We make small drives and connectors, and our hobby dealers want a sub-micro servo motor for model aircraft and small robots. We mould, stamp, turn, die-cast, hob gears and populate boards in house; regular suppliers bring motors, springs, bearings, wire, magnets and plating.

1. Volume: 500,000 a year, at a factory cost of US$1.50 or less.
2. Command: a pulse of 900 to 2100 µs every 20 ms gives 120° of travel.
3. At 6 V: 59 mN m peak torque and 667°/s unloaded. Lasting load: 20 mN m, such as 0.2 kg on a push rod 9.5 mm from the axis.
4. Supply: 4.8 to 6 V, 3 W at most.
5. It must survive stalls of 2 s at 6 V.
6. The output's end must bear a 20 N push while the lever is fitted, and 6.6 N sideways.
7. It drops into a plate opening of 20.3 x 8.7 mm, notched for the lead at the output's end, and is held by two 1.7 mm tapping screws 24 mm apart. The output lies on the centreline, 5.5 to 6 mm from the middle.
8. Servos stand side by side: the body may be 9.5 mm wide above the plate. It may reach 16 mm below the plate's top face, and 15 mm above it with lever and screw.
9. Mass: 5 g at most, without lead and lever.
10. The output carries the 20-tooth sub-micro spline, 3.7 mm over the tips. Pack a two-arm lever for 0.8 mm push-rod wire, with its screw.
11. The lead is at least 130 mm long and ends in a JR-type three-way socket: 2.54 mm pitch, 0.64 mm square pins, supply in the middle.
12. Buyers want to see the gears turn inside a blue case. Expect damp air, but no water.

## Design

**What the numbers ask of motor and gears**

The output must turn at 667°/s, or 111 rpm. A coreless motor of Ø6 x 12 mm runs at 20,000 rpm on 6 V, so the reduction can't exceed 180 : 1. With a 19 Ω winding and a 1 Ω bridge, a stall draws 6 / 20 = 0.3 A. At 2.66 mN m/A, less 20 mA for friction, that gives 0.74 mN m. Five meshes at an assumed 0.9 each pass on 59%, so 59 mN m needs at least 134 : 1. The train has 143 : 1 and gives 63 mN m.

The brief allows 3 W, or 0.5 A. A winding that used it all, at the same torque constant, would give 108 mN m and overload the last teeth by two thirds. The winding is therefore chosen to protect the gears, and a stall takes only 1.8 W.

**Five stages in a folded train**

Four stages would need about 121 : 1. Behind the two fine stages (2.9 and 4.5), each of the other two would need a 28-tooth wheel at module 0.3. That wheel is 8.8 mm over the tips, and over 10 mm with clearance and walls, where 9.5 mm is allowed. Three final stages of 9 : 20 keep those wheels at 6.42 mm.

Laid out in a row, the five centre distances add up to 20.2 mm, and the case is 17.9 mm long inside. So the train folds: the second and fourth gears share one pin, and the third gear idles on the output's own axis. Motor and output then stand 11.46 mm apart.

The motor stands upright. Lying end to end with the position sensor it would need 12 + 3 + 5.6 = 20.6 mm, and in any lying position a right-angle gear stage as well.

**Teeth under a stall**

At stall the last mesh carries 63 / 3.0 = 21 N. Over a 2.5 mm face at module 0.3 that is 28 MPa before the tooth-form factor. With one tooth bearing alone, the estimate is 63 MPa in the acetal pinion (yield 65) and 95 MPa in the glass-filled nylon wheel (yield 110). Module 0.2 on the same diameters would turn the 28 MPa into 42, and the acetal has no such reserve. The first two stages carry little and stay at module 0.15, which buys ratio in a small space.

Brass for the last two gears would end the worry. But they hold about 170 mm³, so brass would add 1.2 g to a 4.4 g servo and break the 5 g limit. Cost points the same way: the two have three sets of teeth and a spline, or two million hobbing cuts a year, against two moulded pieces. All gears are moulded.

Every mesh pairs acetal with nylon. From the second mesh on, the weaker plastic gets the thicker teeth. Centres stand 0.02 mm over nominal, with 0.02 mm of backlash. The first mesh has 0.04 mm, because its nylon wheel swells in damp air.

**Shafts, bearings and a thumb on the output**

A ball bearing under the lever would take money that this load doesn't justify. The output's Ø3.9 journal runs in the top cover with 0.06 mm of play, and the potentiometer's Ø1.0 shaft carries the lower end. That shaft bends at stall with an estimated 510 MPa at worst, so it is ordered in hard-drawn wire with a yield of 600 MPa. The third gear idles on the same shaft. The first, second and fourth run on two Ø0.8 stainless pins, pressed into the deck and held at their tips by the cover.

The 20 N push mustn't reach the potentiometer. A ring under the output gear closes 0.05 mm onto the third gear, which closes another 0.05 mm onto a seat on the deck. As drawn, the potentiometer's shaft has 0.25 mm of play under its foot and stays unloaded. But pressing the gear on pushes that foot onto its base and uses up the play, so the potentiometer then takes part of the push. A pull ends at the tower's roof.

A lug on the output gear meets ribs in the cover at 90° each way, 30° beyond the commanded travel. At stall it presses with 63 / 2.6 = 24 N on 0.6 mm², or 40 MPa. Clear ABS yields at some 45 MPa, so the blow at full speed must be worked out, and lug and ribs made taller if need be.

**Sensing and control**

A 5 kΩ potentiometer sits on the output's axis and is keyed to the output gear by a flat, so gear play doesn't enter the reading. A magnet and sensor chip would do the same for more money. The board measures 10 x 6.2 x 0.8 mm and is to hold a controller, an H-bridge and a 3.3 V regulator. These aren't in the model yet, and their layout must be drawn.

At stall the coil takes 0.3² x 19 = 1.7 W. The rotor's 0.2 g of copper stores about 0.08 J/K, so it heats by some 22 K a second. The controller must cut the drive after 2 s. That program is still to be written.

**A clear case in three pieces**

One deck locates the lower ends of all four axes, so their spacing there comes from one mould. Motor, potentiometer and board enter from below; gears drop in from above. That needs a cover on each side. All three pieces are moulded in clear blue ABS, open along the shafts and need no slides, which keeps the tools cheap. Walls are 1.05 mm so that they fill. They are thinner round the wheels, motor and screws, down to about 0.6 mm beside the wheels. Draft is half a degree.

The case is 20 x 8.4 mm, which leaves 0.15 mm all round in the opening. The ears' undersides lie in the upper seam, so the plate meets one flat face. Four 0.8 x 16 mm screws enter from recesses in the base and cut 2.4 mm into the top cover.

The moulds must be precise: teeth and centres to 0.02 mm, small bores to 0.005 mm.

**Lead and inner wires**

The flat lead stands on edge in a slot at the output's end. Jaws 0.65 mm apart squeeze its 0.8 mm insulation, and a tongue on the middle case closes the slot. Two motor wires, 20 mm long, fold into a hairpin under the board, so that they can be soldered on the bench.

**Order of assembly, and service**

1. Press both pins into the deck, and the pinion onto the motor.
2. Solder potentiometer, lead and motor wires to the board, and the wires' other ends to the motor.
3. Push in the board, then the motor with a drop of adhesive. The board's edge lies over the motor's tabs, so it must go first.
4. Lay the lead in its slot and fit the bottom cover.
5. Drop in the second, first, third and fourth gears, and grease them.
6. Press on the output gear, lower the top cover and drive the screws.
7. Fit the socket, test the servo, and pack it with lever and screw.

Four screws open the gear room. The motor is glued and not meant to be replaced.

**Check against the brief**

1. Cost: not costed, so US$1.50 isn't shown; quotes and moulding times must be added up. Moulded gears, plain bearings and moulds without slides serve it. The volume suits moulding.
2. Travel: the stops leave room for 120°; pulse control is to be tested once the program exists.
3. Speed: met on paper, at 838°/s against 667, and to be tested. Torque: open, since 63 mN m passes 59 by only 7% and the mesh efficiency is assumed. Below 0.89 a mesh it misses, and the ratio must rise toward 180 : 1. The lasting load draws about 0.11 A; its heating is to be tested.
4. Power: met at stall, 1.8 W at 6 V. A sudden reversal from full speed would add 5.6 V of back-EMF and draw 11.6 / 20 = 0.58 A, or 3.5 W. The program must let the motor coast first; to be tested.
5. Stall: to be tested. The acetal teeth have a margin of only 1.03 to yield, and none once warm, and there is no slip clutch. So the last mesh's 2.5 mm face must grow before release; 1.4 mm of height is free.
6. Push: to be tested, as pressing on the output gear uses up the play under the potentiometer's shaft. Its supplier must say what push it bears, or the gear needs a sliding fit. The ring itself bears only about 8 MPa. The side load is to be tested, as the potentiometer's shaft has little in reserve.
7. Plate: met, with Ø2 holes 24 mm apart and the output 5.7 mm from the middle.
8. Room: met, at 8.4 mm wide (limit 9.5), 14.4 mm below (16) and 13.6 mm above with lever and screw (15).
9. Mass: met on paper, at 4.4 g; to be weighed.
10. Spline and lever: met, with 20 teeth, 3.7 mm over the tips, and 1.0 mm holes for the 0.8 mm wire.
11. Lead: met, at about 144 mm from case to socket against 130, with the socket asked for.
12. Clear case: met. It has no seals. Running in damp air is to be tested.

Two more weak spots remain. The gear rooms can't grow within this case width, because the walls beside them are already as thin as we can fill. Larger wheels would need a wider top cover, for which the brief leaves 1.1 mm. And with no brake, only motor current and gear friction hold the position.

design.py (build123d, millimetres) builds the pieces and their assembly, and ends with product, the parts list, where each made piece names the folder of its shop programs. Its other words: bodies: what moves as one, the first standing still; joins: how the copies of a body hold; joints: a tree, each at 0 in the pose drawn; couples: gears, screws, belts and cables; cables: drawn only; order: each copy with the way it comes from, and how far; show: about six seconds of the product at work; beside: lies by the product; yearly: how many are made in a year; spec: the ratings, loads, sizes and flows of such a product; drives: what moves each axis; tools: tool points with their payload. Part 1 of 2:

FILE: design.py
"""Sub-micro analog servo: three-part clear case, five spur stages, coreless motor, potentiometer and control board."""

from math import acos, cos, hypot, pi, radians, sin, sqrt, tan

from build123d import *


# Case
CASE_L, CASE_W, CORNER_R = 20, 8.4, 0.5
BOTTOM_H, MIDDLE_H, TOP_H = 6.6, 7.8, 4.4
WALL = DECK = ROOF = 1.05  # thick enough to fill; thinner only beside the wheels, motor and screws
DRAFT, EDGE_R, ROOM_R, ROOM_CORNER_R = 0.5, 0.2, 0.25, 0.4
LEAN = tan(radians(DRAFT))
BOTTOM_STEP = 0.1  # the bottom cover stands this far inside the middle case
RECESS, RECESS_H = 2.3, 0.8  # corner recesses for the screw heads
FLOOR = 1.15
TOWER_D, TOWER_H, SMALL_TOWER_D, SMALL_TOWER_H = 8.3, 4.0, 5.0, 2.5
WHEEL_ROOM_D, LOW_ROOM_D, PINION_ROOM_D = 6.75, 7.2, 3.8  # tooth tips stay 0.11 to 0.13 from the walls, and their play is 0.07 at most
LUG_ROOM_D, ROOM_CHAMFER = 6.2, 0.4  # the towers' bores close in above the teeth, so that their walls fill
BOSS_A_D, BOSS_B_D, BOSS_B_H = 2.3, 1.8, 1.0
EAR_SPAN, EAR_STRAIGHT, EAR_W, EAR_T, EAR_R = 27.7, 23.8, 8.2, 1.0, 1.0
EAR_HOLE, EAR_PITCH = 2, 24  # for two 1.7 mm tapping screws
MARK_D, MARK_AT, MARK_DEPTH = 1.6, (6.4, 2.4), 0.05  # round insert mark on the roof
TOWER_FACE_D, GATE_SCAR_D = 6.4, 1.1  # the tower's slightly sunk face, and the gate's dimple on boss A
POST_R, MOTOR_POST_R, RIB_R = 1.0, 1.2, 0.55
COVER_RIB_X, POT_GUIDE_X, POT_GUIDE_H, BOARD_RIB_X = 1.7, (-7.1, -2.9), 4.3, (-5.0, 1.5)
CRADLE_X, CRADLE_Y, CRADLE_T, CRADLE_LIP_H = 3.7, 2.0, 1.2, 1.0
BOARD_LEDGES, BOARD_LEDGE_Y = ((-7.1, 1.2), (2.4, 1.6)), 2.3  # x and length of each pair
LIP_T, LIP_H, LIP_L, LIP_X, PILOT_ANGLE = 0.7, 0.7, 3, 5.5, 220
THRUST_SEAT_R, THRUST_SEAT_ANGLE, KEEPER_R, KEEPER_ANGLE = 1.7, 240, (0.6, 1.7), 220  # both are open toward pin A's wheels

# Fits, on the diameter or across the gap
# Precision moulds hold the teeth and the shafts' centres to 0.02, and the shafts' bores, which ground pins form, to 0.005.
RUN, JOURNAL_PLAY, END_PLAY = 0.02, 0.06, 0.05
SLIP, SEAT_PLAY, GLUE_GAP, FREE = 0.04, 0.1, 0.1, 0.15
PRESS, PIN_PRESS = 0.02, 0.01  # all that the plastics bear; flats and splines carry the torque, and the pins are captive
OUTPUT_PRESS = 0.01  # on the greased shaft: filled nylon hardly stretches, and the potentiometer's base takes the push
LEAD_IN, SHAFT_LEAD_IN, CASE_LEAD_IN, HORN_LEAD_IN = 0.1, 0.2, 0.3, 0.5

# Screws
SCREW_X, SCREW_Y = 8.75, 2.95
SCREW_D, SCREW_L, SCREW_THREAD_L, SCREW_HEAD_D, SCREW_HEAD_H = 0.8, 16, 4, 1.6, 0.6
SCREW_HOLE, SCREW_PILOT, SCREW_PILOT_L = 0.9, 0.65, 3.2
HORN_SCREW_D, HORN_SCREW_L, HORN_SCREW_HEAD_D, HORN_SCREW_HEAD_H = 1.4, 5, 3.2, 0.9
HORN_PILOT, HORN_PILOT_L, HORN_PILOT_MOUTH = 1.1, 4.6, 1.7

# Gear train from the motor to the output: module, pinion teeth, wheel teeth
# The contact ratios are 1.26 to 1.39, and stay over 1.1 with the bores' play and the moulds' tolerance all taken up.
STAGES = [(0.15, 10, 29), (0.15, 10, 45), (0.3, 9, 20), (0.3, 9, 20), (0.3, 9, 20)]  # coarse at the end, to bear a stall within walls that fill
PINION_TEETH = [(1.4, 1.85), (1.4, 1.85), (1.3, 1.8), (1.15, 1.55), (1.3, 1.85)]  # addendum and thickness in modules; the weaker plastic takes the thicker teeth
WHEEL_ADDENDUM, ROOT_CLEARANCE = 0.7, 0.25  # in modules
PRESSURE_ANGLE, CENTRE_ALLOWANCE = 20, 0.02
BACKLASH = [0.04, 0.02, 0.02, 0.02, 0.02]  # at the opened centres; the first wheel swells in damp air, and its pinion grows on the shaft
CENTRES = [m * (pinion + wheel) / 2 + CENTRE_ALLOWANCE for m, pinion, wheel in STAGES]
OUTPUT_X = -5.7
PIN_A_X = OUTPUT_X + CENTRES[4]
PIN_B_X = PIN_A_X + CENTRES[1]
MOTOR_X = PIN_B_X + CENTRES[0]
PIN_D, PIN_A_L, PIN_B_L = 0.8, 9.0, 4.9
PIN_A_SEAT, PIN_B_SEAT, PIN_SEAT_D, PIN_B_BOSS_D, PIN_BOSS_H = 1.9, 0.9, 1.8, 1.3, 0.1
WHEEL_FACES = [0.75, 0.8, 0.75, 1.35, 2.5]  # FREE lies between one wheel and the next
GATE_WELL_D, GATE_WELL_H, GATES, GATE_R = 0.8, 0.2, 3, [1.3, 2.2, 1.9, 1.9, 1.9]  # wells that sink each wheel's pin gates below its face
TOOTH_CHAMFER = 0.4  # on the upper ends of the long teeth, as a lead-in for their mates and the cover
PINION_COLLAR_D, PINION_COLLAR, PINION_FACE = 2.3, 0.8, 1.0

# Output gear
OUTPUT_COLLAR_D, JOURNAL_D, OUTPUT_BORE_L, THRUST_RING_D = 4.5, 3.9, 2.8, 2.2
SPLINE_TEETH, SPLINE_D, SPLINE_ROOT_D, SPLINE_L, SPLINE_END_R = 20, 3.7, 3.3, 3.4, 0.4  # 20T sub-micro servo spline
TRAVEL, STOP_ANGLE = 60, 90  # commanded travel and hard stops, each way
LUG_R, LUG_ANGLE, STOP_R, STOP_WIDTH = 2.9, 40, 2.35, 25  # a stall against a stop presses it with 40 MPa

# Motor: coreless, size 0612
MOTOR_D, MOTOR_L, MOTOR_CAP, MOTOR_NOSE_D, MOTOR_NOSE = 6, 12, 1.2, 2.6, 1.0
MOTOR_SHAFT_D, MOTOR_SHAFT_L, MOTOR_FLAT = 0.8, 3.0, 0.65
MOTOR_OHMS = 19
CAN_T, MAGNET_D, MAGNET_L, COIL_D, COIL_T, COIL_L, COMMUTATOR_D = 0.3, 4.2, 8.4, 5.1, 0.3, 8.8, 1.4
TAB_L, TAB_W, TAB_T, MOTOR_TAB_Y = 0.6, 0.6, 0.2, 0.7  # solder tabs

# Potentiometer, which stands on the board
POT_D, POT_H, POT_TAIL, POT_WALL, POT_COLLAR_D, POT_BUSH_D, POT_BUSH = 5.6, 3.4, 3.25, 0.6, 2.0, 1.5, 0.65
POT_SHAFT_D, POT_FLAT, POT_KEY_L, POT_END_PLAY = 1.0, 0.8, 2.4, 0.25  # the end play is that under the shaft's foot
WIPER_D, WIPER_T, WIPER_ROOM_H = 4.0, 0.6, 1.4
POT_LEG_D, POT_LEG_AT, POT_PIN_D, POT_PIN_OUT = 0.9, (-1.0, 2.1), 0.4, 0.4

# Board and wires
BOARD_L, BOARD_W, BOARD_T, BOARD_R, BOARD_X = 10, 6.2, 0.8, 0.5, -2.75
PAD_PITCH, PAD_X, PAD_HOLE = 1.05, 4.05, 0.5  # solder holes, a row at each end and one in the middle
CORE_D, WIRE_D, LEAD_Z = 0.8, 0.4, 2.4
SLOT_W, GRIP_W, FUNNEL_H = 1.3, 0.65, 0.3  # the jaws squeeze the insulation by a fifth
SLACK_X, SLACK_Y, SLACK_R = -4.8, 1.9, 1.25  # where the motor wires turn back, and their bends
LEAD_OUT_X, LEAD_OUT_Z, LEAD_LOOP_R, LEAD_RETURN_R, LEAD_BACK_X = -24, 3.5, 18, 6, 26

# Plug: JR servo socket, 2.54 pitch, for 0.64 square pins
PLUG_L, PLUG_W, PLUG_T, PLUG_SLEEVE_L, PLUG_SLEEVE, PLUG_KEY = 14.2, 7.7, 2.5, 5.5, 0.15, 0.4
PLUG_PITCH, PLUG_ROOM, PLUG_ENTRY, PLUG_FRONT, PLUG_WINDOW_L = 2.54, 1.6, 0.9, 0.8, 2.4
CONTACT_L, CONTACT_BOX_L, CONTACT_T, CRIMP_D = 11, 6, 0.2, 1.2
PLUG_X = 21

# Horn
HORN_L, HORN_T, HORN_TIP_W, HORN_TIP_R, HORN_HUB_D, HORN_H, HORN_WEB = 26.5, 1.2, 2.7, 0.9, 5.5, 4.0, 0.9
HORN_HOLE, HORN_HOLE_R = 1.0, (5.5, 7.5, 9.5, 11.5)  # for push rods
HORN_AT, HORN_SCREW_AT = (-9, -29), (8, -32)  # both are packed loose

# Levels above the base
BOARD_Z = BOTTOM_H
SEAM_Z = BOTTOM_H + MIDDLE_H
UNDER_DECK_Z = SEAM_Z - DECK
TOWER_Z = SEAM_Z + TOP_H + TOWER_H
PIN_BOSS_Z = SEAM_Z + PIN_BOSS_H
PIN_A_Z, PIN_B_Z = PIN_BOSS_Z - PIN_A_SEAT, PIN_BOSS_Z - PIN_B_SEAT
GEAR_1_Z = GEAR_2_Z = PIN_BOSS_Z + END_PLAY
GEAR_3_Z = GEAR_2_Z + WHEEL_FACES[1] + FREE
GEAR_4_Z = GEAR_3_Z + WHEEL_FACES[2] + FREE
OUTPUT_Z = GEAR_4_Z + WHEEL_FACES[3] + FREE
TEETH_TOP_Z = OUTPUT_Z + WHEEL_FACES[4]
GEAR_1_H = GEAR_3_Z + WHEEL_FACES[0] - GEAR_1_Z
PINION_Z = GEAR_3_Z - FREE - PINION_COLLAR
POT_STAND_H = UNDER_DECK_Z - POT_H - BOARD_Z - BOARD_T
OUTPUT_H = TOWER_Z + SPLINE_L - OUTPUT_Z
SEAT_R = (MOTOR_D + GLUE_GAP) / 2
LEAD_W = 3 * CORE_D
SLOT_Z = LEAD_Z - LEAD_W / 2
TONGUE_Z = SLOT_Z + LEAD_W + FUNNEL_H
PLUG_Y, PLUG_Z = 2 * (LEAD_RETURN_R - LEAD_LOOP_R), PLUG_T / 2 + PLUG_SLEEVE

SCREW_SPOTS = [(sx * SCREW_X, sy * SCREW_Y) for sx in (-1, 1) for sy in (-1, 1)]
POSTS = [(-SCREW_X, POST_R), (SCREW_X, MOTOR_POST_R)]
LEAD_PADS = [(-PAD_X, k * PAD_PITCH) for k in (1, 0, -1)]  # ground, supply, signal
POT_PADS = [(0, k * PAD_PITCH) for k in (-1, 0, 1)]  # ground, wiper, reference
MOTOR_PADS = [(PAD_X, k * PAD_PITCH) for k in (-1, 1)]
UP = (Align.CENTER, Align.CENTER, Align.MIN)
DOWN = (Align.CENTER, Align.CENTER, Align.MAX)


def polar(radius, angle):
    return radius * cos(angle), radius * sin(angle)


def level(z):
    return Plane.XY.offset(z)


def under(z):
    """The plane at height z, facing down."""
    return Plane((0, 0, z), x_dir=(1, 0, 0), z_dir=(0, 0, -1))


def both_sides(xs, y):
    return [(x, side * y) for x in xs for side in (-1, 1)]


def drafted(diameter, height):
    """Lower radius, upper radius and height of a round that narrows upward."""
    return diameter / 2, diameter / 2 - height * LEAN, height


def tapered(outline, height, end_r=0, lead_in=0):
    """The outline drawn out along its normal, with draft on every wall and the far end rounded or chamfered."""
    start = Plane(outline.face())
    with BuildPart() as prism:
        extrude(outline, amount=height)
        draft(prism.faces().filter_by(Axis.Z, reverse=True), start, DRAFT)
        if end_r:
            fillet(edges_at(prism, start.offset(height).origin.Z), end_r)
        if lead_in:
            chamfer(edges_at(prism, start.offset(height).origin.Z), lead_in)
    return prism.part


def rib(x, y, length, width, plane, height, lead_in=0):
    with BuildSketch(plane, mode=Mode.PRIVATE) as outline:
        with Locations((x, y)):
            Rectangle(length, width)
    return tapered(outline.sketch, height, lead_in=lead_in)


def edges_at(part, z):
    return part.edges().filter_by(Plane.XY).filter_by_position(Axis.Z, z - 0.001, z + 0.001)


def bore(diameter, depth, lead_in):
    """A hole along z from the origin, with a chamfer at its mouth."""
    radius = diameter / 2
    with BuildPart() as hole:
        with BuildSketch(Plane.XZ):
            Polygon((0, 0), (radius + lead_in, 0), (radius, lead_in), (radius, depth), (0, depth), align=None)
        revolve(axis=Axis.Z)
    return hole.part


def chamfered(radius, height, corner, lean=0):
    """A round along z from the origin, with a chamfer at its upper end."""
    rim = radius - height * lean
    with BuildPart() as body:
        with BuildSketch(Plane.XZ):
            Polygon((0, 0), (radius, 0), (rim, height - corner), (rim - corner, height), (0, height), align=None)
        revolve(axis=Axis.Z)
    return body.part


def base_radius(teeth):
    return teeth / 2 * cos(radians(PRESSURE_ANGLE))


def involute(teeth, radius):
    """The angle by which a flank has leaned in at this radius, in modules, since the pitch circle."""
    alpha = radians(PRESSURE_ANGLE)
    roll = acos(min(base_radius(teeth) / radius, 1))
    return tan(roll) - roll - tan(alpha) + alpha


def gear_teeth(stage, teeth, addendum, thickness, mate_addendum, z):
    """Involute spur outline at height z, with a tooth centred on +x. Below the mate's last contact the flanks flare out into the root."""
    module, pinion, wheel = STAGES[stage]
    mate = pinion + wheel - teeth
    tip_r, root_r = teeth / 2 + addendum, teeth / 2 + CENTRE_ALLOWANCE / module - mate_addendum - ROOT_CLEARANCE
    mate_reach = sqrt((mate / 2 + mate_addendum) ** 2 - base_radius(mate) ** 2)
    form_r = hypot(base_radius(teeth), max((pinion + wheel) / 2 * sin(radians(PRESSURE_ANGLE)) - mate_reach, 0))

    def flank(radius, tooth, side):
        return Vector(polar(module * radius, 2 * pi * tooth / teeth + side * (thickness / teeth - involute(teeth, radius))))

    with BuildSketch(level(z)) as outline:
        with BuildLine():
            for k in range(teeth):
                for side in (-1, 1):
                    foot = flank(form_r, k, side)
                    ThreePointArc(foot, flank((form_r + tip_r) / 2, k, side), flank(tip_r, k, side))
                    Bezier(foot, foot * (root_r / form_r), flank(root_r, k + side / 2, 0))
                ThreePointArc(*[flank(tip_r, k, side) for side in (-1, 0, 1)])
        make_face()
    return outline.sketch


def pinion_teeth(stage, z):
    return gear_teeth(stage, STAGES[stage][1], *PINION_TEETH[stage], WHEEL_ADDENDUM, z)


def wheel_teeth(stage, z):
    """The wheel's teeth fill the pinion's gaps but for the backlash."""
    module, pinion, teeth = STAGES[stage]
    pinion_addendum, pinion_thickness = PINION_TEETH[stage]
    opened = (pinion + teeth) * involute(pinion + teeth, CENTRES[stage] / module)
    return gear_teeth(stage, teeth, WHEEL_ADDENDUM, pi + opened - pinion_thickness - BACKLASH[stage] / module, pinion_addendum, z)


def chamfered_teeth(outline, face):
    """The outline drawn out to that face width, with the teeth's upper ends chamfered."""
    box = outline.bounding_box()
    with BuildPart() as teeth:
        extrude(outline, amount=face)
        with Locations((0, 0, box.min.Z)):
            add(chamfered(box.max.X + FREE, face, TOOTH_CHAMFER + FREE), mode=Mode.INTERSECT)
    return teeth.part


def gate_spots(stage):
    return [polar(GATE_R[stage], 2 * pi * k / GATES) for k in range(GATES)]


def gate_wells(stage, face):
    """A ring of wells in a wheel's flat face; the plane looks into the wheel."""
    with BuildPart() as wells:
        with BuildSketch(face):
            with Locations(*gate_spots(stage)):
                Circle(GATE_WELL_D / 2)
        extrude(amount=GATE_WELL_H)
    return wells.part


def spline_teeth(z, play=0.0):
    """Serrations with round crests and roots."""
    tip_r, root_r, pitch = (SPLINE_D + play) / 2, (SPLINE_ROOT_D + play) / 2, 2 * pi / SPLINE_TEETH
    mean_r = (tip_r + root_r) / 2
    with BuildSketch(level(z)) as outline:
        with BuildLine():
            for k in range(2 * SPLINE_TEETH):
                middle = k * pitch / 2
                ThreePointArc(polar(mean_r, middle - pitch / 4), polar(root_r if k % 2 else tip_r, middle), polar(mean_r, middle + pitch / 4))
        make_face()
    return outline.sketch


def sector(inner_r, outer_r, middle, width, z):
    angles = [radians(middle + side * width / 2) for side in (-1, 0, 1)]
    with BuildSketch(level(z)) as outline:
        with BuildLine():
            for radius in (inner_r, outer_r):
                ThreePointArc(*[polar(radius, a) for a in angles])
            for angle in angles[::2]:
                Line(polar(inner_r, angle), polar(outer_r, angle))
        make_face()
    return outline.sketch


def flatted_shaft(diameter, across_flat, z, tight=0.0):
    with BuildSketch(level(z)) as outline:
        Circle((diameter - tight) / 2)
        with Locations((across_flat - (diameter + tight) / 2, 0)):
            Rectangle(diameter, diameter, align=(Align.MIN, Align.CENTER), mode=Mode.SUBTRACT)
    return outline.sketch


def case_room(length, width, plane):
    """The inside of a lower case part, between its four screw posts."""
    with BuildSketch(plane) as outline:
        Rectangle(length, width)
        for x, radius in POSTS:
            with Locations(*both_sides([x], SCREW_Y)):
                Circle(radius, mode=Mode.SUBTRACT)
        fillet(outline.vertices(), ROOM_CORNER_R)
    return outline.sketch


def cross(length, width, z):
    """The base between the corner recesses, facing down."""
    with BuildSketch(under(z)) as outline:
        Rectangle(length, width - 2 * RECESS)
        Rectangle(length - 2 * RECESS, width)
        fillet(outline.vertices(), CORNER_R)
    return outline.sketch


def lead_slot():
    """The slot in the bottom cover's end wall: wide for the tongue, then a funnel to the jaws that squeeze the lead."""
    half = [
        (GRIP_W / 2 - LEAD_W * LEAN, SLOT_Z),
        (GRIP_W / 2, SLOT_Z + LEAD_W),
        (SLOT_W / 2, TONGUE_Z),
        (SLOT_W / 2 + (BOTTOM_H - TONGUE_Z) * LEAN, BOTTOM_H),
    ]
    with BuildSketch(Plane.YZ.offset(-CASE_L / 2)) as outline:
        Polygon(*half, *[(-y, z) for y, z in half[::-1]], align=None)
    return outline.sketch


def make_top_cover():
    """Origin: middle of the seam face."""
    ceiling, tower_top = TOP_H - ROOF, TOP_H + TOWER_H
    small_top, room_top = TOP_H + SMALL_TOWER_H, TEETH_TOP_Z + 2 * END_PLAY - SEAM_Z
    sunk = TOP_H - 2 * EDGE_R
    with BuildPart() as cover:
        with BuildSketch():
            RectangleRounded(CASE_L, CASE_W, CORNER_R)
        extrude(amount=TOP_H, taper=DRAFT)
        fillet(edges_at(cover, TOP_H), EDGE_R)

        # mounting ears
        with BuildSketch(mode=Mode.PRIVATE) as ears:
            with BuildLine():
                x, y = EAR_STRAIGHT / 2, EAR_W / 2
                for side in (-1, 1):
                    ThreePointArc((side * x, -side * y), (side * EAR_SPAN / 2, 0), (side * x, side * y))
                    Line((side * x, side * y), (-side * x, side * y))
            make_face()
            fillet(ears.vertices(), EAR_R)
        with BuildPart() as plate:
            extrude(ears.sketch, amount=EAR_T, taper=DRAFT)
            fillet(edges_at(plate, EAR_T), EDGE_R)
        with Locations(*[(side * EAR_PITCH / 2, 0) for side in (-1, 1)]):
            Cylinder(EAR_HOLE / 2, EAR_T, align=UP, mode=Mode.SUBTRACT)

        # towers and pin bosses, each with a rounded rim
        for x, diameter, top in ((OUTPUT_X, TOWER_D, tower_top), (PIN_A_X, SMALL_TOWER_D, small_top), (PIN_B_X, BOSS_B_D, TOP_H + BOSS_B_H)):
            with BuildPart() as tower:
                with Locations((x, 0, sunk)):
                    Cone(*drafted(diameter, top - sunk), align=UP)
                fillet(edges_at(tower, top), EDGE_R)
        with BuildPart() as boss:
            with BuildSketch(level(small_top - EDGE_R)):
                with Locations((PIN_A_X - BOSS_A_D / 2, 0)):
                    SlotCenterToCenter(BOSS_A_D, BOSS_A_D)
            extrude(amount=tower_top - small_top + EDGE_R, taper=DRAFT)
            fillet(edges_at(boss, tower_top), EDGE_R)
        with Locations((*MARK_AT, TOP_H)):
            Cylinder(MARK_D / 2, MARK_DEPTH, align=DOWN, mode=Mode.SUBTRACT)
        for x, diameter in ((OUTPUT_X, TOWER_FACE_D), (PIN_A_X, GATE_SCAR_D)):
            with Locations((x, 0, tower_top)):
                Cylinder(diameter / 2, MARK_DEPTH, align=DOWN, mode=Mode.SUBTRACT)

        # gear room, with screw posts and a rib on each long wall
        with BuildSketch(mode=Mode.PRIVATE) as room:
            Rectangle(CASE_L - 2 * WALL, CASE_W - 2 * WALL)
            for x, radius in POSTS:
                with Locations(*both_sides([x], SCREW_Y)):
                    Circle(radius, mode=Mode.SUBTRACT)
            with Locations(*both_sides([COVER_RIB_X], CASE_W / 2 - WALL)):
                Circle(RIB_R, mode=Mode.SUBTRACT)
            fillet(room.vertices(), ROOM_CORNER_R)
        add(tapered(room.sketch, ceiling, ROOM_R), mode=Mode.SUBTRACT)
        with Locations((OUTPUT_X, 0)):
            add(chamfered(WHEEL_ROOM_D / 2, room_top, ROOM_CHAMFER, LEAN), mode=Mode.SUBTRACT)
            Cone(*drafted(LUG_ROOM_D, tower_top - ROOF), align=UP, mode=Mode.SUBTRACT)
        with Locations((PIN_A_X, 0)):
            Cone(*drafted(LOW_ROOM_D, GEAR_3_Z - SEAM_Z), align=UP, mode=Mode.SUBTRACT)
            Cone(*drafted(WHEEL_ROOM_D, OUTPUT_Z - SEAM_Z), align=UP, mode=Mode.SUBTRACT)
            add(chamfered(PINION_ROOM_D / 2, room_top, ROOM_CHAMFER, LEAN), mode=Mode.SUBTRACT)

        # bearing for the output's journal, with a lead-in below and a broken edge above
        with Locations((OUTPUT_X, 0, tower_top - ROOF)):
            add(bore(JOURNAL_D + JOURNAL_PLAY, ROOF, LEAD_IN), mode=Mode.SUBTRACT)
        with Locations((OUTPUT_X, 0, tower_top - MARK_DEPTH)):
            Cone((JOURNAL_D + JOURNAL_PLAY) / 2, (JOURNAL_D + JOURNAL_PLAY) / 2 + LEAD_IN, LEAD_IN, align=DOWN, mode=Mode.SUBTRACT)

        # end stops for the output's lug, and a keeper that holds the first gear down
        stop_h = TOWER_Z - ROOF - TEETH_TOP_Z - FREE
        for side in (-1, 1):
            stop = sector(STOP_R, WHEEL_ROOM_D / 2, side * (180 - STOP_ANGLE - (LUG_ANGLE + STOP_WIDTH) / 2), STOP_WIDTH, tower_top - ROOF)
            extrude(Pos(OUTPUT_X, 0) * stop, amount=stop_h, dir=(0, 0, -1), mode=Mode.ADD)
        keeper_h = SEAM_Z + ceiling - (GEAR_1_Z + GEAR_1_H + FREE)
        extrude(Pos(PIN_B_X, 0) * sector(*KEEPER_R, 0, KEEPER_ANGLE, ceiling), amount=keeper_h, dir=(0, 0, -1), mode=Mode.ADD)

        # sockets for the pins' tips and pilot holes for the screws, with lead-ins
        for x, mouth, tip_z in ((PIN_A_X, room_top, PIN_A_Z + PIN_A_L), (PIN_B_X, ceiling, PIN_B_Z + PIN_B_L)):
            with Locations((x, 0, mouth)):
                add(bore(PIN_D + RUN, tip_z + 2 * END_PLAY - SEAM_Z - mouth, FREE), mode=Mode.SUBTRACT)
        with Locations(*SCREW_SPOTS):
            add(bore(SCREW_PILOT, SCREW_PILOT_L, LEAD_IN), mode=Mode.SUBTRACT)
    return cover.part


def make_middle_case():
    """Origin: middle of the lower seam face."""
    under_deck, inner_y = MIDDLE_H - DECK, CASE_W / 2 - WALL
    boss_top = MIDDLE_H + PIN_BOSS_H
    with BuildPart() as case:
        with BuildSketch():
            RectangleRounded(CASE_L, CASE_W, CORNER_R)
        extrude(amount=MIDDLE_H, taper=DRAFT)
        add(tapered(case_room(CASE_L - 2 * WALL, 2 * inner_y, Plane.XY), under_deck, ROOM_R), mode=Mode.SUBTRACT)

        # seat for the board
        with BuildSketch(mode=Mode.PRIVATE) as seat:
            with Locations((BOARD_X, 0)):
                RectangleRounded(BOARD_L + 2 * FREE, BOARD_W + FREE + SLIP, BOARD_R)
        add(tapered(seat.sketch, BOARD_T + FREE), mode=Mode.SUBTRACT)

        # ribs that guide and key the potentiometer, stop the board and cradle the motor
        for xs, height, corner in ((POT_GUIDE_X, POT_GUIDE_H, CASE_LEAD_IN), (BOARD_RIB_X, under_deck - BOARD_T - FREE, END_PLAY)):
            with Locations(under(under_deck)), Locations(*both_sides(xs, (POT_D + SEAT_PLAY) / 2 + RIB_R)):
                add(chamfered(RIB_R, height, corner, LEAN))
        for x, y in both_sides([CRADLE_X], (CRADLE_Y + inner_y + EDGE_R) / 2):
            add(rib(x, y, CRADLE_T, inner_y + EDGE_R - CRADLE_Y, under(under_deck), under_deck - CRADLE_LIP_H - FREE))
        with Locations((MOTOR_X, 0)):
            Cone(SEAT_R + under_deck * LEAN, SEAT_R, under_deck, align=UP, mode=Mode.SUBTRACT)

        # a pilot ring centres the top cover on the output, and two lips clock it
        pilot_r = (WHEEL_ROOM_D - SEAT_PLAY) / 2
        with BuildPart() as lips:
            with BuildSketch(level(MIDDLE_H)):
                with Locations((OUTPUT_X, 0)):
                    add(sector(pilot_r - LIP_T, pilot_r, 180, PILOT_ANGLE, 0))
                with Locations(*both_sides([LIP_X], inner_y - (SEAT_PLAY + LIP_T) / 2)):
                    Rectangle(LIP_L, LIP_T)
            extrude(amount=LIP_H)
            chamfer(edges_at(lips, MIDDLE_H + LIP_H), SHAFT_LEAD_IN)

        # tongue that closes the slot and keeps the lead in its jaws
        add(rib(BOTTOM_STEP + (WALL - CASE_L) / 2, 0, WALL, SLOT_W - FREE, under(0), BOTTOM_H - TONGUE_Z, SHAFT_LEAD_IN))

        # thrust seat: a push on the output passes through the third gear into the deck
        seat = sector(POT_BUSH_D / 2, THRUST_SEAT_R, 180, THRUST_SEAT_ANGLE, MIDDLE_H)
        extrude(Pos(OUTPUT_X, 0) * seat, amount=GEAR_3_Z - END_PLAY - SEAM_Z, dir=(0, 0, 1))

        # press seats of the gear pins, the potentiometer's collar and the motor's nose
        with Locations((PIN_A_X, 0, under_deck)):
            Cylinder(PIN_SEAT_D / 2, PIN_A_SEAT + WALL - PIN_BOSS_H - DECK, align=DOWN)
        for x, boss_d, depth in ((PIN_A_X, PIN_SEAT_D, PIN_A_SEAT), (PIN_B_X, PIN_B_BOSS_D, PIN_B_SEAT)):
            with Locations(under(boss_top) * Pos(x, 0)):
                Cylinder(boss_d / 2, PIN_BOSS_H, align=UP)
                add(bore(PIN_D - PIN_PRESS, depth, LEAD_IN), mode=Mode.SUBTRACT)
        for x, diameter in ((OUTPUT_X, POT_COLLAR_D), (MOTOR_X, MOTOR_NOSE_D)):
            with Locations((x, 0, under_deck)):
                add(bore(diameter - PRESS, 2 * DECK, CASE_LEAD_IN), mode=Mode.SUBTRACT)
        with Locations(*SCREW_SPOTS):
            add(bore(SCREW_HOLE, MIDDLE_H, LEAD_IN), mode=Mode.SUBTRACT)
    return case.part


def make_bottom_cover():
    """Origin: middle of the base."""
    length, width = CASE_L - 2 * BOTTOM_STEP, CASE_W - 2 * BOTTOM_STEP
    inner_y, top = width / 2 - WALL, RECESS_H + 2 * EDGE_R
    with BuildPart() as cover:
        with BuildSketch(under(BOTTOM_H)):
            RectangleRounded(length, width, CORNER_R)
        extrude(amount=BOTTOM_H - RECESS_H, taper=DRAFT)
        fillet(edges_at(cover, RECESS_H), EDGE_R)
        narrowing = 2 * LEAN * (BOTTOM_H - top)
        add(tapered(cross(length - narrowing, width - narrowing, top), top, EDGE_R))

        # room for the wires and the motor's rear end
        add(tapered(case_room(length - 2 * WALL, 2 * inner_y, under(BOTTOM_H)), BOTTOM_H - FLOOR, ROOM_R), mode=Mode.SUBTRACT)

        # ledges that back the board and the potentiometer on it
        outer_y = (CASE_W - SEAT_PLAY) / 2 - WALL
        for x, ledge_l in BOARD_LEDGES:
            for _, y in both_sides([x], (BOARD_LEDGE_Y + outer_y + EDGE_R) / 2):
                add(rib(x, y, ledge_l, outer_y + EDGE_R - BOARD_LEDGE_Y, level(FLOOR), BOARD_Z - 2 * END_PLAY - FLOOR))

        # ribs that cradle the motor, and rise into the middle case with a lead-in
        root_y = outer_y + (BOTTOM_H - FLOOR) * LEAN
        for x, y in both_sides([CRADLE_X], (CRADLE_Y + root_y) / 2):
            add(rib(x, y, CRADLE_T, root_y - CRADLE_Y, level(FLOOR), BOTTOM_H + CRADLE_LIP_H - FLOOR, CASE_LEAD_IN))
        with Locations((MOTOR_X, 0, FLOOR)):
            Cone(SEAT_R, SEAT_R + BOTTOM_H * LEAN, BOTTOM_H, align=UP, mode=Mode.SUBTRACT)

        extrude(lead_slot(), amount=2 * WALL, mode=Mode.SUBTRACT)
        with Locations(*[(x, y, RECESS_H) for x, y in SCREW_SPOTS]):
            Cylinder(SCREW_HOLE / 2, BOTTOM_H - RECESS_H, align=UP, mode=Mode.SUBTRACT)
    return cover.part


def make_output_gear():
    """Origin: on the axis, in the wheel's lower face. The ring under it bears on the third gear."""
    wheel_top, collar_top, journal_top = WHEEL_FACES[4], TOWER_Z - ROOF - END_PLAY - OUTPUT_Z, OUTPUT_H - SPLINE_L
    ring_h = FREE - END_PLAY
    with BuildPart() as gear:
        add(chamfered_teeth(wheel_teeth(4, 0), wheel_top))
        Cylinder(THRUST_RING_D / 2, ring_h, align=DOWN)
        with Locations((0, 0, wheel_top)):
            Cone(*drafted(OUTPUT_COLLAR_D, collar_top - wheel_top), align=UP)
            Cylinder(JOURNAL_D / 2, journal_top - wheel_top, align=UP)
        chamfer(edges_at(gear, journal_top), LEAD_IN)
        extrude(sector(JOURNAL_D / 2, LUG_R, 180, LUG_ANGLE, 0), amount=collar_top - END_PLAY, dir=(0, 0, 1))  # stop lug, among teeth that never mesh

        # spline with a rounded end
        with BuildPart() as spline:
            with Locations((0, 0, collar_top)):
                Cylinder(SPLINE_D / 2 + SLIP, OUTPUT_H - collar_top, align=UP)
            fillet(edges_at(spline, OUTPUT_H), SPLINE_END_R)
            extrude(spline_teeth(collar_top), amount=OUTPUT_H - collar_top, mode=Mode.INTERSECT)
        with Locations(under(OUTPUT_H)):
            add(bore(HORN_PILOT, HORN_PILOT_L, (HORN_PILOT_MOUTH - HORN_PILOT) / 2), mode=Mode.SUBTRACT)

        # keyed to the potentiometer's shaft, whose end stays clear of the bore's floor
        extrude(flatted_shaft(POT_SHAFT_D, POT_FLAT, -ring_h, OUTPUT_PRESS), amount=OUTPUT_BORE_L + ring_h, mode=Mode.SUBTRACT)
        with Locations((0, 0, -ring_h)):
            Cone(POT_SHAFT_D / 2 + LEAD_IN, POT_FLAT - POT_SHAFT_D / 2 - LEAD_IN, POT_SHAFT_D - POT_FLAT + 2 * LEAD_IN, align=UP, mode=Mode.SUBTRACT)
        add(gate_wells(4, Plane.XY), mode=Mode.SUBTRACT)
    return gear.part


def make_gear_1():
    """The pinion lies under the wheel. Origin: on the axis, in the lower face."""
    pinion_face = GEAR_1_H - WHEEL_FACES[0]
    with BuildPart() as gear:
        extrude(pinion_teeth(1, 0), amount=pinion_face)
        extrude(wheel_teeth(0, pinion_face), amount=WHEEL_FACES[0])
        add(bore(PIN_D + RUN, GEAR_1_H, LEAD_IN), mode=Mode.SUBTRACT)
        add(gate_wells(0, under(GEAR_1_H)), mode=Mode.SUBTRACT)
    return gear.part


def cluster_gear(stage, height, shaft_d, long_teeth):
    """That stage's wheel with the next stage's pinion on it. Origin: on the axis, in the lower face."""
    pinion, face = pinion_teeth(stage + 1, WHEEL_FACES[stage]), height - WHEEL_FACES[stage]
    with BuildPart() as gear:
        extrude(wheel_teeth(stage, 0), amount=WHEEL_FACES[stage])
        if long_teeth:
            add(chamfered_teeth(pinion, face))
        else:
            extrude(pinion, amount=face)
        add(bore(shaft_d + RUN, height, FREE), mode=Mode.SUBTRACT)
        add(gate_wells(stage, Plane.XY), mode=Mode.SUBTRACT)
    return gear.part


def make_gear_2():
    return cluster_gear(1, GEAR_4_Z - END_PLAY - GEAR_2_Z, PIN_D, long_teeth=False)


def make_gear_3():
    return cluster_gear(2, OUTPUT_Z - FREE - GEAR_3_Z, POT_SHAFT_D, long_teeth=True)


def make_gear_4():
    return cluster_gear(3, TEETH_TOP_Z - GEAR_4_Z, PIN_D, long_teeth=True)


def make_motor_pinion():
    """Bored through, and pressed over its whole length on the flatted shaft; the collar lies under the first wheel."""
    with BuildPart() as pinion:
        Cylinder(PINION_COLLAR_D / 2, PINION_COLLAR, align=UP)
        extrude(pinion_teeth(0, PINION_COLLAR), amount=PINION_FACE)
        extrude(flatted_shaft(MOTOR_SHAFT_D, MOTOR_FLAT, 0, PRESS), amount=PINION_COLLAR + PINION_FACE, mode=Mode.SUBTRACT)
        Cone(MOTOR_SHAFT_D / 2 + LEAD_IN, MOTOR_FLAT - MOTOR_SHAFT_D / 2 - END_PLAY, CASE_LEAD_IN, align=UP, mode=Mode.SUBTRACT)
    return pinion.part


def make_pin(length):
    with BuildPart() as pin:
        Cylinder(PIN_D / 2, length, align=UP)
        chamfer(pin.edges().filter_by(GeomType.CIRCLE), SHAFT_LEAD_IN)
    return pin.part


def make_pin_a():
    return make_pin(PIN_A_L)


def make_pin_b():
    return make_pin(PIN_B_L)


def make_board():
    with BuildPart() as board:
        with BuildSketch():
            RectangleRounded(BOARD_L, BOARD_W, BOARD_R)
            with Locations(*LEAD_PADS, *POT_PADS, *MOTOR_PADS):
                Circle(PAD_HOLE / 2, mode=Mode.SUBTRACT)
        extrude(amount=BOARD_T)
    return board.part


def make_horn():
    """Origin: on the axis, in the flat outer face."""
    with BuildPart() as horn:
        with BuildSketch() as arms:
            x, y, waist = HORN_L / 2, HORN_TIP_W / 2, HORN_HUB_D / 2 + LEAD_IN
            Polygon((-x, -y), (0, -waist), (x, -y), (x, y), (0, waist), (-x, y), align=None)
            fillet(arms.vertices().filter_by(lambda v: abs(v.X) > waist), HORN_TIP_R)
            fillet(arms.vertices().filter_by(lambda v: abs(v.X) < waist), HORN_HUB_D)
        extrude(amount=HORN_T, taper=DRAFT)
        Cone(*drafted(HORN_HUB_D, HORN_H), align=UP)
        fillet(edges_at(horn, HORN_H), EDGE_R)

        # socket for the 20T spline: a push fit, with a mouth that centres it
        extrude(spline_teeth(HORN_WEB, -PRESS), amount=HORN_H - HORN_WEB, mode=Mode.SUBTRACT)
        with Locations((0, 0, HORN_H)):
            Cone(SPLINE_ROOT_D / 2 - LEAD_IN, SPLINE_D / 2 + HORN_LEAD_IN, HORN_LEAD_IN + LEAD_IN + (SPLINE_D - SPLINE_ROOT_D) / 2, align=DOWN, mode=Mode.SUBTRACT)
        Hole(HORN_SCREW_D / 2 + LEAD_IN)
        with Locations(*[(side * r, 0) for r in HORN_HOLE_R for side in (-1, 1)]):
            Hole(HORN_HOLE / 2)
    return horn.part


def make_screw(diameter, length, head_d, head_h):
    """Cross-recessed tapping screw. Origin: under the head, shank toward -z."""
    with BuildPart() as screw:
        Cylinder(head_d / 2, head_h, align=UP)
        fillet(edges_at(screw, head_h), head_h / 2)
        Cylinder(diameter / 2, length, align=DOWN)
        chamfer(edges_at(screw, -length), diameter / 4)
        for plane in (Plane.XZ, Plane.YZ):
            with BuildSketch(plane):
                Polygon((-head_d / 3, head_h), (-head_d / 8, head_h / 4), (head_d / 8, head_h / 4), (head_d / 3, head_h), align=None)
            extrude(amount=head_d / 12, both=True, mode=Mode.SUBTRACT)
    return screw.part


def make_case_screw():
    return make_screw(SCREW_D, SCREW_L, SCREW_HEAD_D, SCREW_HEAD_H)


def make_horn_screw():
    return make_screw(HORN_SCREW_D, HORN_SCREW_L, HORN_SCREW_HEAD_D, HORN_SCREW_HEAD_H)


def make_motor_can():
    """Steel shell with its nose bearing and the fixed central magnet. Origin: front face."""
    with BuildPart() as can:
        Cylinder(MOTOR_D / 2, MOTOR_L - MOTOR_CAP, align=DOWN)
        fillet(edges_at(can, 0), CAN_T)
        Cylinder(MOTOR_NOSE_D / 2, MOTOR_NOSE, align=UP)
        chamfer(edges_at(can, MOTOR_NOSE), LEAD_IN)
        with Locations((0, 0, -CAN_T)):
            Cylinder(MOTOR_D / 2 - CAN_T, MOTOR_L, align=DOWN, mode=Mode.SUBTRACT)
            Cylinder(MAGNET_D / 2, MAGNET_L, align=DOWN)
        Hole((MOTOR_SHAFT_D + RUN) / 2)
    return can.part


def make_motor_cap():
    """Brush holder with two solder tabs. Origin: the motor's front face."""
    with BuildPart() as cap:
        with Locations((0, 0, -MOTOR_L)):
            Cylinder(MOTOR_D / 2, MOTOR_CAP, align=UP)
        fillet(edges_at(cap, -MOTOR_L), CAN_T)
        with Locations((0, 0, CAN_T - MOTOR_L + TAB_T)):
            Cylinder((COMMUTATOR_D + SLIP) / 2, MOTOR_CAP, align=UP, mode=Mode.SUBTRACT)
        with Locations(*[(-MOTOR_D / 2, side * MOTOR_TAB_Y, MOTOR_CAP / 2 - MOTOR_L) for side in (-1, 1)]):
            Box(2 * TAB_L, TAB_W, TAB_T)
    return cap.part


def make_motor_rotor():
    """Shaft, commutator and the hollow copper coil. Origin: the motor's front face."""
    coil_bottom, shaft_end = -2 * CAN_T - COIL_L, CAN_T + TAB_T + END_PLAY - MOTOR_L
    with BuildPart() as rotor:
        with Locations((0, 0, coil_bottom)):
            Cylinder(COIL_D / 2, COIL_L, align=UP)
        with Locations((0, 0, coil_bottom + 2 * COIL_T)):
            Cylinder(COIL_D / 2 - COIL_T, COIL_L, align=UP, mode=Mode.SUBTRACT)
        with Locations((0, 0, shaft_end)):
            Cylinder(COMMUTATOR_D / 2, coil_bottom - shaft_end, align=UP)
            Cylinder(MOTOR_SHAFT_D / 2, MOTOR_NOSE - shaft_end, align=UP)
        extrude(flatted_shaft(MOTOR_SHAFT_D, MOTOR_FLAT, MOTOR_NOSE), amount=MOTOR_SHAFT_L - MOTOR_NOSE)
    return rotor.part


def make_pot_body():
    """Housing with its bush and two legs. The shaft's foot meets the base before the wiper meets the track. Origin: on the axis, in the face that bears on the deck."""
    with BuildPart() as body:
        with BuildSketch():
            Circle(POT_D / 2)
            Rectangle(POT_TAIL, POT_D, align=(Align.MIN, Align.CENTER))
        extrude(amount=-POT_H)
        Cylinder(POT_COLLAR_D / 2, DECK, align=UP)
        chamfer(edges_at(body, DECK), LEAD_IN)
        Cylinder(POT_BUSH_D / 2, DECK + POT_BUSH, align=UP)
        with Locations(*[(x, y, -POT_H) for x, y in both_sides(POT_LEG_AT[:1], POT_LEG_AT[1])]):
            Cylinder(POT_LEG_D / 2, POT_STAND_H, align=DOWN)
        with Locations((0, 0, -POT_H / 2)):
            Cylinder(POT_D / 2 - POT_WALL, WIPER_ROOM_H, mode=Mode.SUBTRACT)
        with Locations((0, 0, POT_WALL - POT_H)):
            Cylinder((POT_SHAFT_D + RUN) / 2, 2 * POT_H, align=UP, mode=Mode.SUBTRACT)
    return body.part


def make_pot_shaft():
    """Shaft with its wiper carrier; the flat keys the output gear. Origin as the body's."""
    foot, key_z, tip = POT_WALL + POT_END_PLAY - POT_H, OUTPUT_Z - FREE - UNDER_DECK_Z, OUTPUT_Z + POT_KEY_L - UNDER_DECK_Z
    with BuildPart() as shaft:
        with Locations((0, 0, foot)):
            Cylinder(POT_SHAFT_D / 2, key_z - foot, align=UP)
        with Locations((0, 0, -POT_H / 2)):
            Cylinder(WIPER_D / 2, WIPER_T)
        extrude(flatted_shaft(POT_SHAFT_D, POT_FLAT, key_z), amount=tip - key_z)
        chamfer(edges_at(shaft, tip), FREE)
    return shaft.part


def make_pot_pin():
    """Solder pin. Origin: where it leaves the housing."""
    length = POT_STAND_H + BOARD_T + POT_PIN_OUT
    with BuildPart() as pin:
        Cylinder(POT_PIN_D / 2, length, align=DOWN)
        chamfer(edges_at(pin, -length), LEAD_IN)
    return pin.part


def make_plug_housing():
    """Origin: middle of the rear face; the entries face +x."""
    ways = [(k * PLUG_PITCH, 0) for k in (-1, 0, 1)]
    with BuildPart() as housing:
        with BuildSketch(Plane.YZ) as nose:
            Rectangle(PLUG_W, PLUG_T)
            chamfer(nose.vertices().group_by(Axis.Y)[-1], PLUG_KEY)
        extrude(amount=PLUG_L)
        with BuildSketch(Plane.YZ):
            Rectangle(PLUG_W + 2 * PLUG_SLEEVE, PLUG_T + 2 * PLUG_SLEEVE)
        extrude(amount=PLUG_SLEEVE_L)
        for size, depth in ((PLUG_ROOM, PLUG_L - PLUG_FRONT), (PLUG_ENTRY, PLUG_L)):
            with BuildSketch(Plane.YZ):
                with Locations(*ways):
                    Rectangle(size, size)
            extrude(amount=depth, mode=Mode.SUBTRACT)
        with BuildSketch(Plane.YZ.offset(PLUG_L)):
            with Locations(*ways):
                Rectangle(PLUG_ROOM, PLUG_ROOM)
        extrude(amount=-PLUG_FRONT / 2, taper=45, mode=Mode.SUBTRACT)
        with Locations(*[(PLUG_L - PLUG_FRONT - CONTACT_BOX_L + PLUG_WINDOW_L / 2, y, -PLUG_T / 2) for y, _ in ways]):
            Box(PLUG_WINDOW_L, PLUG_ROOM, PLUG_T, mode=Mode.SUBTRACT)  # latch windows
    return housing.part


def make_plug_contact():
    """Box contact with its crimp barrel and latch. Origin: middle of the barrel's end."""
    barrel_l = CONTACT_L - CONTACT_BOX_L
    with BuildPart() as contact:
        with BuildSketch(Plane.YZ):
            Circle(CRIMP_D / 2)
            Circle(CORE_D / 2, mode=Mode.SUBTRACT)
        extrude(amount=barrel_l + CONTACT_T)
        with BuildSketch(Plane.YZ.offset(barrel_l)):
            Rectangle(PLUG_ROOM - SLIP, PLUG_ROOM - SLIP)
        extrude(amount=CONTACT_BOX_L)
        with BuildSketch(Plane.YZ.offset(barrel_l + CONTACT_T)):
            Rectangle(PLUG_ROOM - 2 * CONTACT_T, PLUG_ROOM - 2 * CONTACT_T)
        extrude(amount=CONTACT_BOX_L, mode=Mode.SUBTRACT)
        with BuildSketch(Plane.XZ):
            side = (SLIP - PLUG_ROOM) / 2
            Polygon((barrel_l, side), (barrel_l, side - 2 * CONTACT_T), (barrel_l + PLUG_WINDOW_L - CONTACT_T, side), align=None)
        extrude(amount=CORE_D / 2, both=True)
    return contact.part


def mesh_angles():
    """How far each gear stands turned for its pinion to mesh, from the motor pinion to gear 4."""
    angles, wheel_angle = [], 0
    for (_, pinion, wheel), toward_pinion in zip(STAGES[::-1], (0, 180, 0, 0, 0)):
        wheel_angle = (toward_pinion + 180 - (180 - wheel * (toward_pinion - wheel_angle)) / pinion) % (360 / pinion)
        angles.insert(0, wheel_angle)
    return angles


def lead_core(k, colour):
    """Core k of the flat lead, from its hole in the board, through the slot and round to its contact."""
    x, y = LEAD_PADS[k]
    rise, lying = (1 - k) * CORE_D, LEAD_W / 2
    far_y, twisted = -2 * LEAD_LOOP_R, rise * sin(pi / 4)
    contact_y, bend_r = PLUG_Y + (k - 1) * PLUG_PITCH, BOARD_X + x + CASE_L / 2 - WALL
    way = [
        ((BOARD_X + x, y, BOARD_Z), (0, 0, -1)),
        ((BOARD_X + x, y, LEAD_Z + rise + bend_r), (0, 0, -1)),
        ((WALL - CASE_L / 2, 0, LEAD_Z + rise), (-1, 0, 0)),
        ((-CASE_L / 2 - WALL, 0, LEAD_Z + rise), (-1, 0, 0)),
        ((LEAD_OUT_X, 0, LEAD_OUT_Z + rise), (-1, 0, 0)),
        ((LEAD_OUT_X - LEAD_LOOP_R, far_y / 2, LEAD_Z + rise), (0, -1, 0)),
        ((LEAD_OUT_X, far_y, lying + rise), (1, 0, 0)),
        ((0, far_y, lying + rise), (1, 0, 0)),
        ((LEAD_BACK_X, far_y, lying + rise), (1, 0, 0)),
        ((LEAD_BACK_X + LEAD_RETURN_R - twisted, far_y + LEAD_RETURN_R, PLUG_Z + twisted), (0, 1, 0)),
        ((LEAD_BACK_X, PLUG_Y - rise, PLUG_Z), (-1, 0, 0)),
        ((PLUG_X, contact_y, PLUG_Z), (-1, 0, 0)),
        ((CONTACT_X - 2 * CORE_D, contact_y, PLUG_Z), (-1, 0, 0)),
    ]
    return {"d": CORE_D, "finish": colour, "through": [["case", *point] for point in way]}

def motor_wire(k, colour):
    """From its tab, in a hairpin under the board and up into its hole: 20 long, to be soldered before either goes into the case."""
    (x, y), side = MOTOR_PADS[k], 2 * k - 1
    low = UNDER_DECK_Z - MOTOR_L + MOTOR_CAP / 2
    high = low + 2 * SLACK_R
    way = [
        ((MOTOR_X - MOTOR_D / 2 - TAB_L, side * MOTOR_TAB_Y, low), (-1, 0, 0)),
        ((SLACK_X, side * SLACK_Y, low), (-1, 0, 0)),
        ((SLACK_X - SLACK_R, side * SLACK_Y, low + SLACK_R), (0, 0, 1)),
        ((SLACK_X, side * SLACK_Y, high), (1, 0, 0)),
        ((BOARD_X + x - SLACK_R, y, high), (1, 0, 0)),
        ((BOARD_X + x, y, high + SLACK_R), (0, 0, 1)),
        ((BOARD_X + x, y, BOARD_Z), (0, 0, 1)),
    ]
    return {"d": WIRE_D, "finish": colour, "through": [["case", *point] for point in way]}


CONTACT_X = PLUG_X - (PLUG_L - PLUG_FRONT - CONTACT_L)

if __name__ == "__main__":
    pinion_angle, gear_1_angle, gear_2_angle, gear_3_angle, gear_4_angle = mesh_angles()
    case_screw, pot_pin, contact = make_case_screw(), make_pot_pin(), make_plug_contact()
    assembly = Compound(children=[
        Location((0, 0, 0)) * make_bottom_cover(),  # Bottom cover-1
        Location((0, 0, BOTTOM_H)) * make_middle_case(),  # Middle case-1
        Location((0, 0, SEAM_Z)) * make_top_cover(),  # Top cover-1
        *[Location((x, y, RECESS_H), (180, 0, 0)) * case_screw for x, y in SCREW_SPOTS],  # Case screw
        Location((PIN_A_X, 0, PIN_A_Z)) * make_pin_a(),  # Pin A-1
        Location((PIN_B_X, 0, PIN_B_Z)) * make_pin_b(),  # Pin B-1
        Location((MOTOR_X, 0, UNDER_DECK_Z)) * make_motor_can(),  # Motor can-1
        Location((MOTOR_X, 0, UNDER_DECK_Z)) * make_motor_cap(),  # Motor cap-1
        Location((MOTOR_X, 0, UNDER_DECK_Z), (0, 0, pinion_angle)) * make_motor_rotor(),  # Motor rotor-1
        Location((MOTOR_X, 0, PINION_Z), (0, 0, pinion_angle)) * make_motor_pinion(),  # Motor pinion-1
        Location((PIN_B_X, 0, GEAR_1_Z), (0, 0, gear_1_angle)) * make_gear_1(),  # First gear-1
        Location((PIN_A_X, 0, GEAR_2_Z), (0, 0, gear_2_angle)) * make_gear_2(),  # Second gear-1
        Location((OUTPUT_X, 0, GEAR_3_Z), (0, 0, gear_3_angle)) * make_gear_3(),  # Third gear-1
        Location((PIN_A_X, 0, GEAR_4_Z), (0, 0, gear_4_angle)) * make_gear_4(),  # Fourth gear-1
        Location((OUTPUT_X, 0, OUTPUT_Z)) * make_output_gear(),  # Output gear-1
        Location((OUTPUT_X, 0, UNDER_DECK_Z)) * make_pot_body(),  # Potentiometer body-1
        Location((OUTPUT_X, 0, UNDER_DECK_Z)) * make_pot_shaft(),  # Potentiometer shaft-1
        *[Location((BOARD_X + x, y, UNDER_DECK_Z - POT_H)) * pot_pin for x, y in POT_PADS],  # Potentiometer pin
        Location((BOARD_X, 0, BOARD_Z)) * make_board(),  # Control board-1
        Location((PLUG_X, PLUG_Y, PLUG_Z), (0, 0, 180)) * make_plug_housing(),  # Plug housing-1
        *[Location((CONTACT_X, PLUG_Y + k * PLUG_PITCH, PLUG_Z), (0, 0, 180)) * contact for k in (-1, 0, 1)],  # Plug contact
        Location((*HORN_AT, 0)) * make_horn(),  # Horn-1
        Location((*HORN_SCREW_AT, HORN_SCREW_HEAD_H), (180, 0, 0)) * make_horn_screw(),  # Horn screw-1
    ])

# The case is the clear grade of ABS (MABS)
CASE_FINISH, GEAR_FINISH = "#0098f5 clear plastic", "#f0ecf0 plastic"
MOTOR = f"coreless DC motor 0612, 6 V, {MOTOR_OHMS} ohm, 20000 rpm, flatted 0.8 shaft"
POT = "servo potentiometer 5k, board mount, flatted 1.0 shaft of hard-drawn wire, yield 600 MPa"
PLUG = "JR servo plug, 3-way 2.54 socket with crimp contacts, 6 V 3 A"
Z = [0, 0, 1]
BELOW = [0, 0, -1]

product = {
    "name": "Sub-micro servo",
    "yearly": 500000,
    "pieces": {
        "Top cover": {"folder": "top_cover", "material": "ABS", "finish": CASE_FINISH},
        "Middle case": {"folder": "middle_case", "material": "ABS", "finish": CASE_FINISH},
        "Bottom cover": {"folder": "bottom_cover", "material": "ABS", "finish": CASE_FINISH},
        "Output gear": {"folder": "output_gear", "material": "PA6-GF30", "finish": GEAR_FINISH},
        "Fourth gear": {"folder": "gear_4", "material": "acetal (POM)", "finish": GEAR_FINISH},
        "Third gear": {"folder": "gear_3", "material": "PA6-GF30", "finish": GEAR_FINISH},
        "Second gear": {"folder": "gear_2", "material": "acetal (POM)", "finish": GEAR_FINISH},
        "First gear": {"folder": "gear_1", "material": "PA6", "finish": GEAR_FINISH},
        "Motor pinion": {"folder": "motor_pinion", "material": "acetal (POM)", "finish": GEAR_FINISH},
        "Horn": {"folder": "horn", "material": "PA6", "finish": GEAR_FINISH},
        "Pin A": {"folder": "pin_a", "material": "stainless steel 420", "finish": "stainless steel"},
        "Pin B": {"folder": "pin_b", "material": "stainless steel 420", "finish": "stainless steel"},
        "Control board": {"folder": "control_board", "material": "FR4", "finish": "dark green plastic"},
        "Case screw": {"bought": "tapping screw 0.8x16, pan head, cross recess", "material": "steel", "finish": "nickel steel", "grams": 0.07,
                       "threads": [{"male": True, "d": SCREW_D, "pitch": -0.3, "from": [0, 0, SCREW_THREAD_L - SCREW_L], "to": [0, 0, -SCREW_L]}]},
        "Horn screw": {"bought": "tapping screw 1.4x5, wide pan head, cross recess", "material": "steel", "finish": "nickel steel", "grams": 0.1,
                       "threads": [{"male": True, "d": HORN_SCREW_D, "pitch": -0.45, "from": [0, 0, 0], "to": [0, 0, -HORN_SCREW_L]}]},
        "Motor can": {"bought": MOTOR, "material": "steel", "finish": "nickel steel", "grams": 1.05},
        "Motor cap": {"bought": MOTOR, "material": "PA6", "finish": "light grey plastic", "grams": 0.05},
        "Motor rotor": {"bought": MOTOR, "material": "copper", "finish": "copper", "grams": 0.2},
        "Potentiometer body": {"bought": POT, "material": "PBT-GF30", "finish": "black plastic", "grams": 0.18},
        "Potentiometer shaft": {"bought": POT, "material": "stainless steel 303", "finish": "stainless steel", "grams": 0.12},
        "Potentiometer pin": {"bought": POT, "material": "brass", "finish": "tin", "grams": 0.004},
        "Plug housing": {"bought": PLUG, "material": "PA6", "finish": "#2c2d31 plastic", "grams": 0.2},
        "Plug contact": {"bought": PLUG, "material": "brass", "finish": "brass", "grams": 0.05},
    },
    "bodies": {
        "case": ["Middle case-1"],
        "output": ["Output gear-1", "Potentiometer shaft-1"],
        "gear 4": ["Fourth gear-1"],
        "gear 3": ["Third gear-1"],
        "gear 2": ["Second gear-1"],
        "gear 1": ["First gear-1"],
        "rotor": ["Motor rotor-1", "Motor pinion-1"],
    },
    "joins": [
        ["Pin A-1", "Middle case-1", "press"],
        ["Pin B-1", "Middle case-1", "press"],
        ["Potentiometer body-1", "Middle case-1", "press"],
        *[[f"Potentiometer pin-{k}", "Control board-1", "solder"] for k in (1, 2, 3)],
        ["Motor can-1", "Middle case-1", "glue"],
        ["Motor pinion-1", "Motor rotor-1", "press"],
        ["Output gear-1", "Potentiometer shaft-1", "press"],
    ],
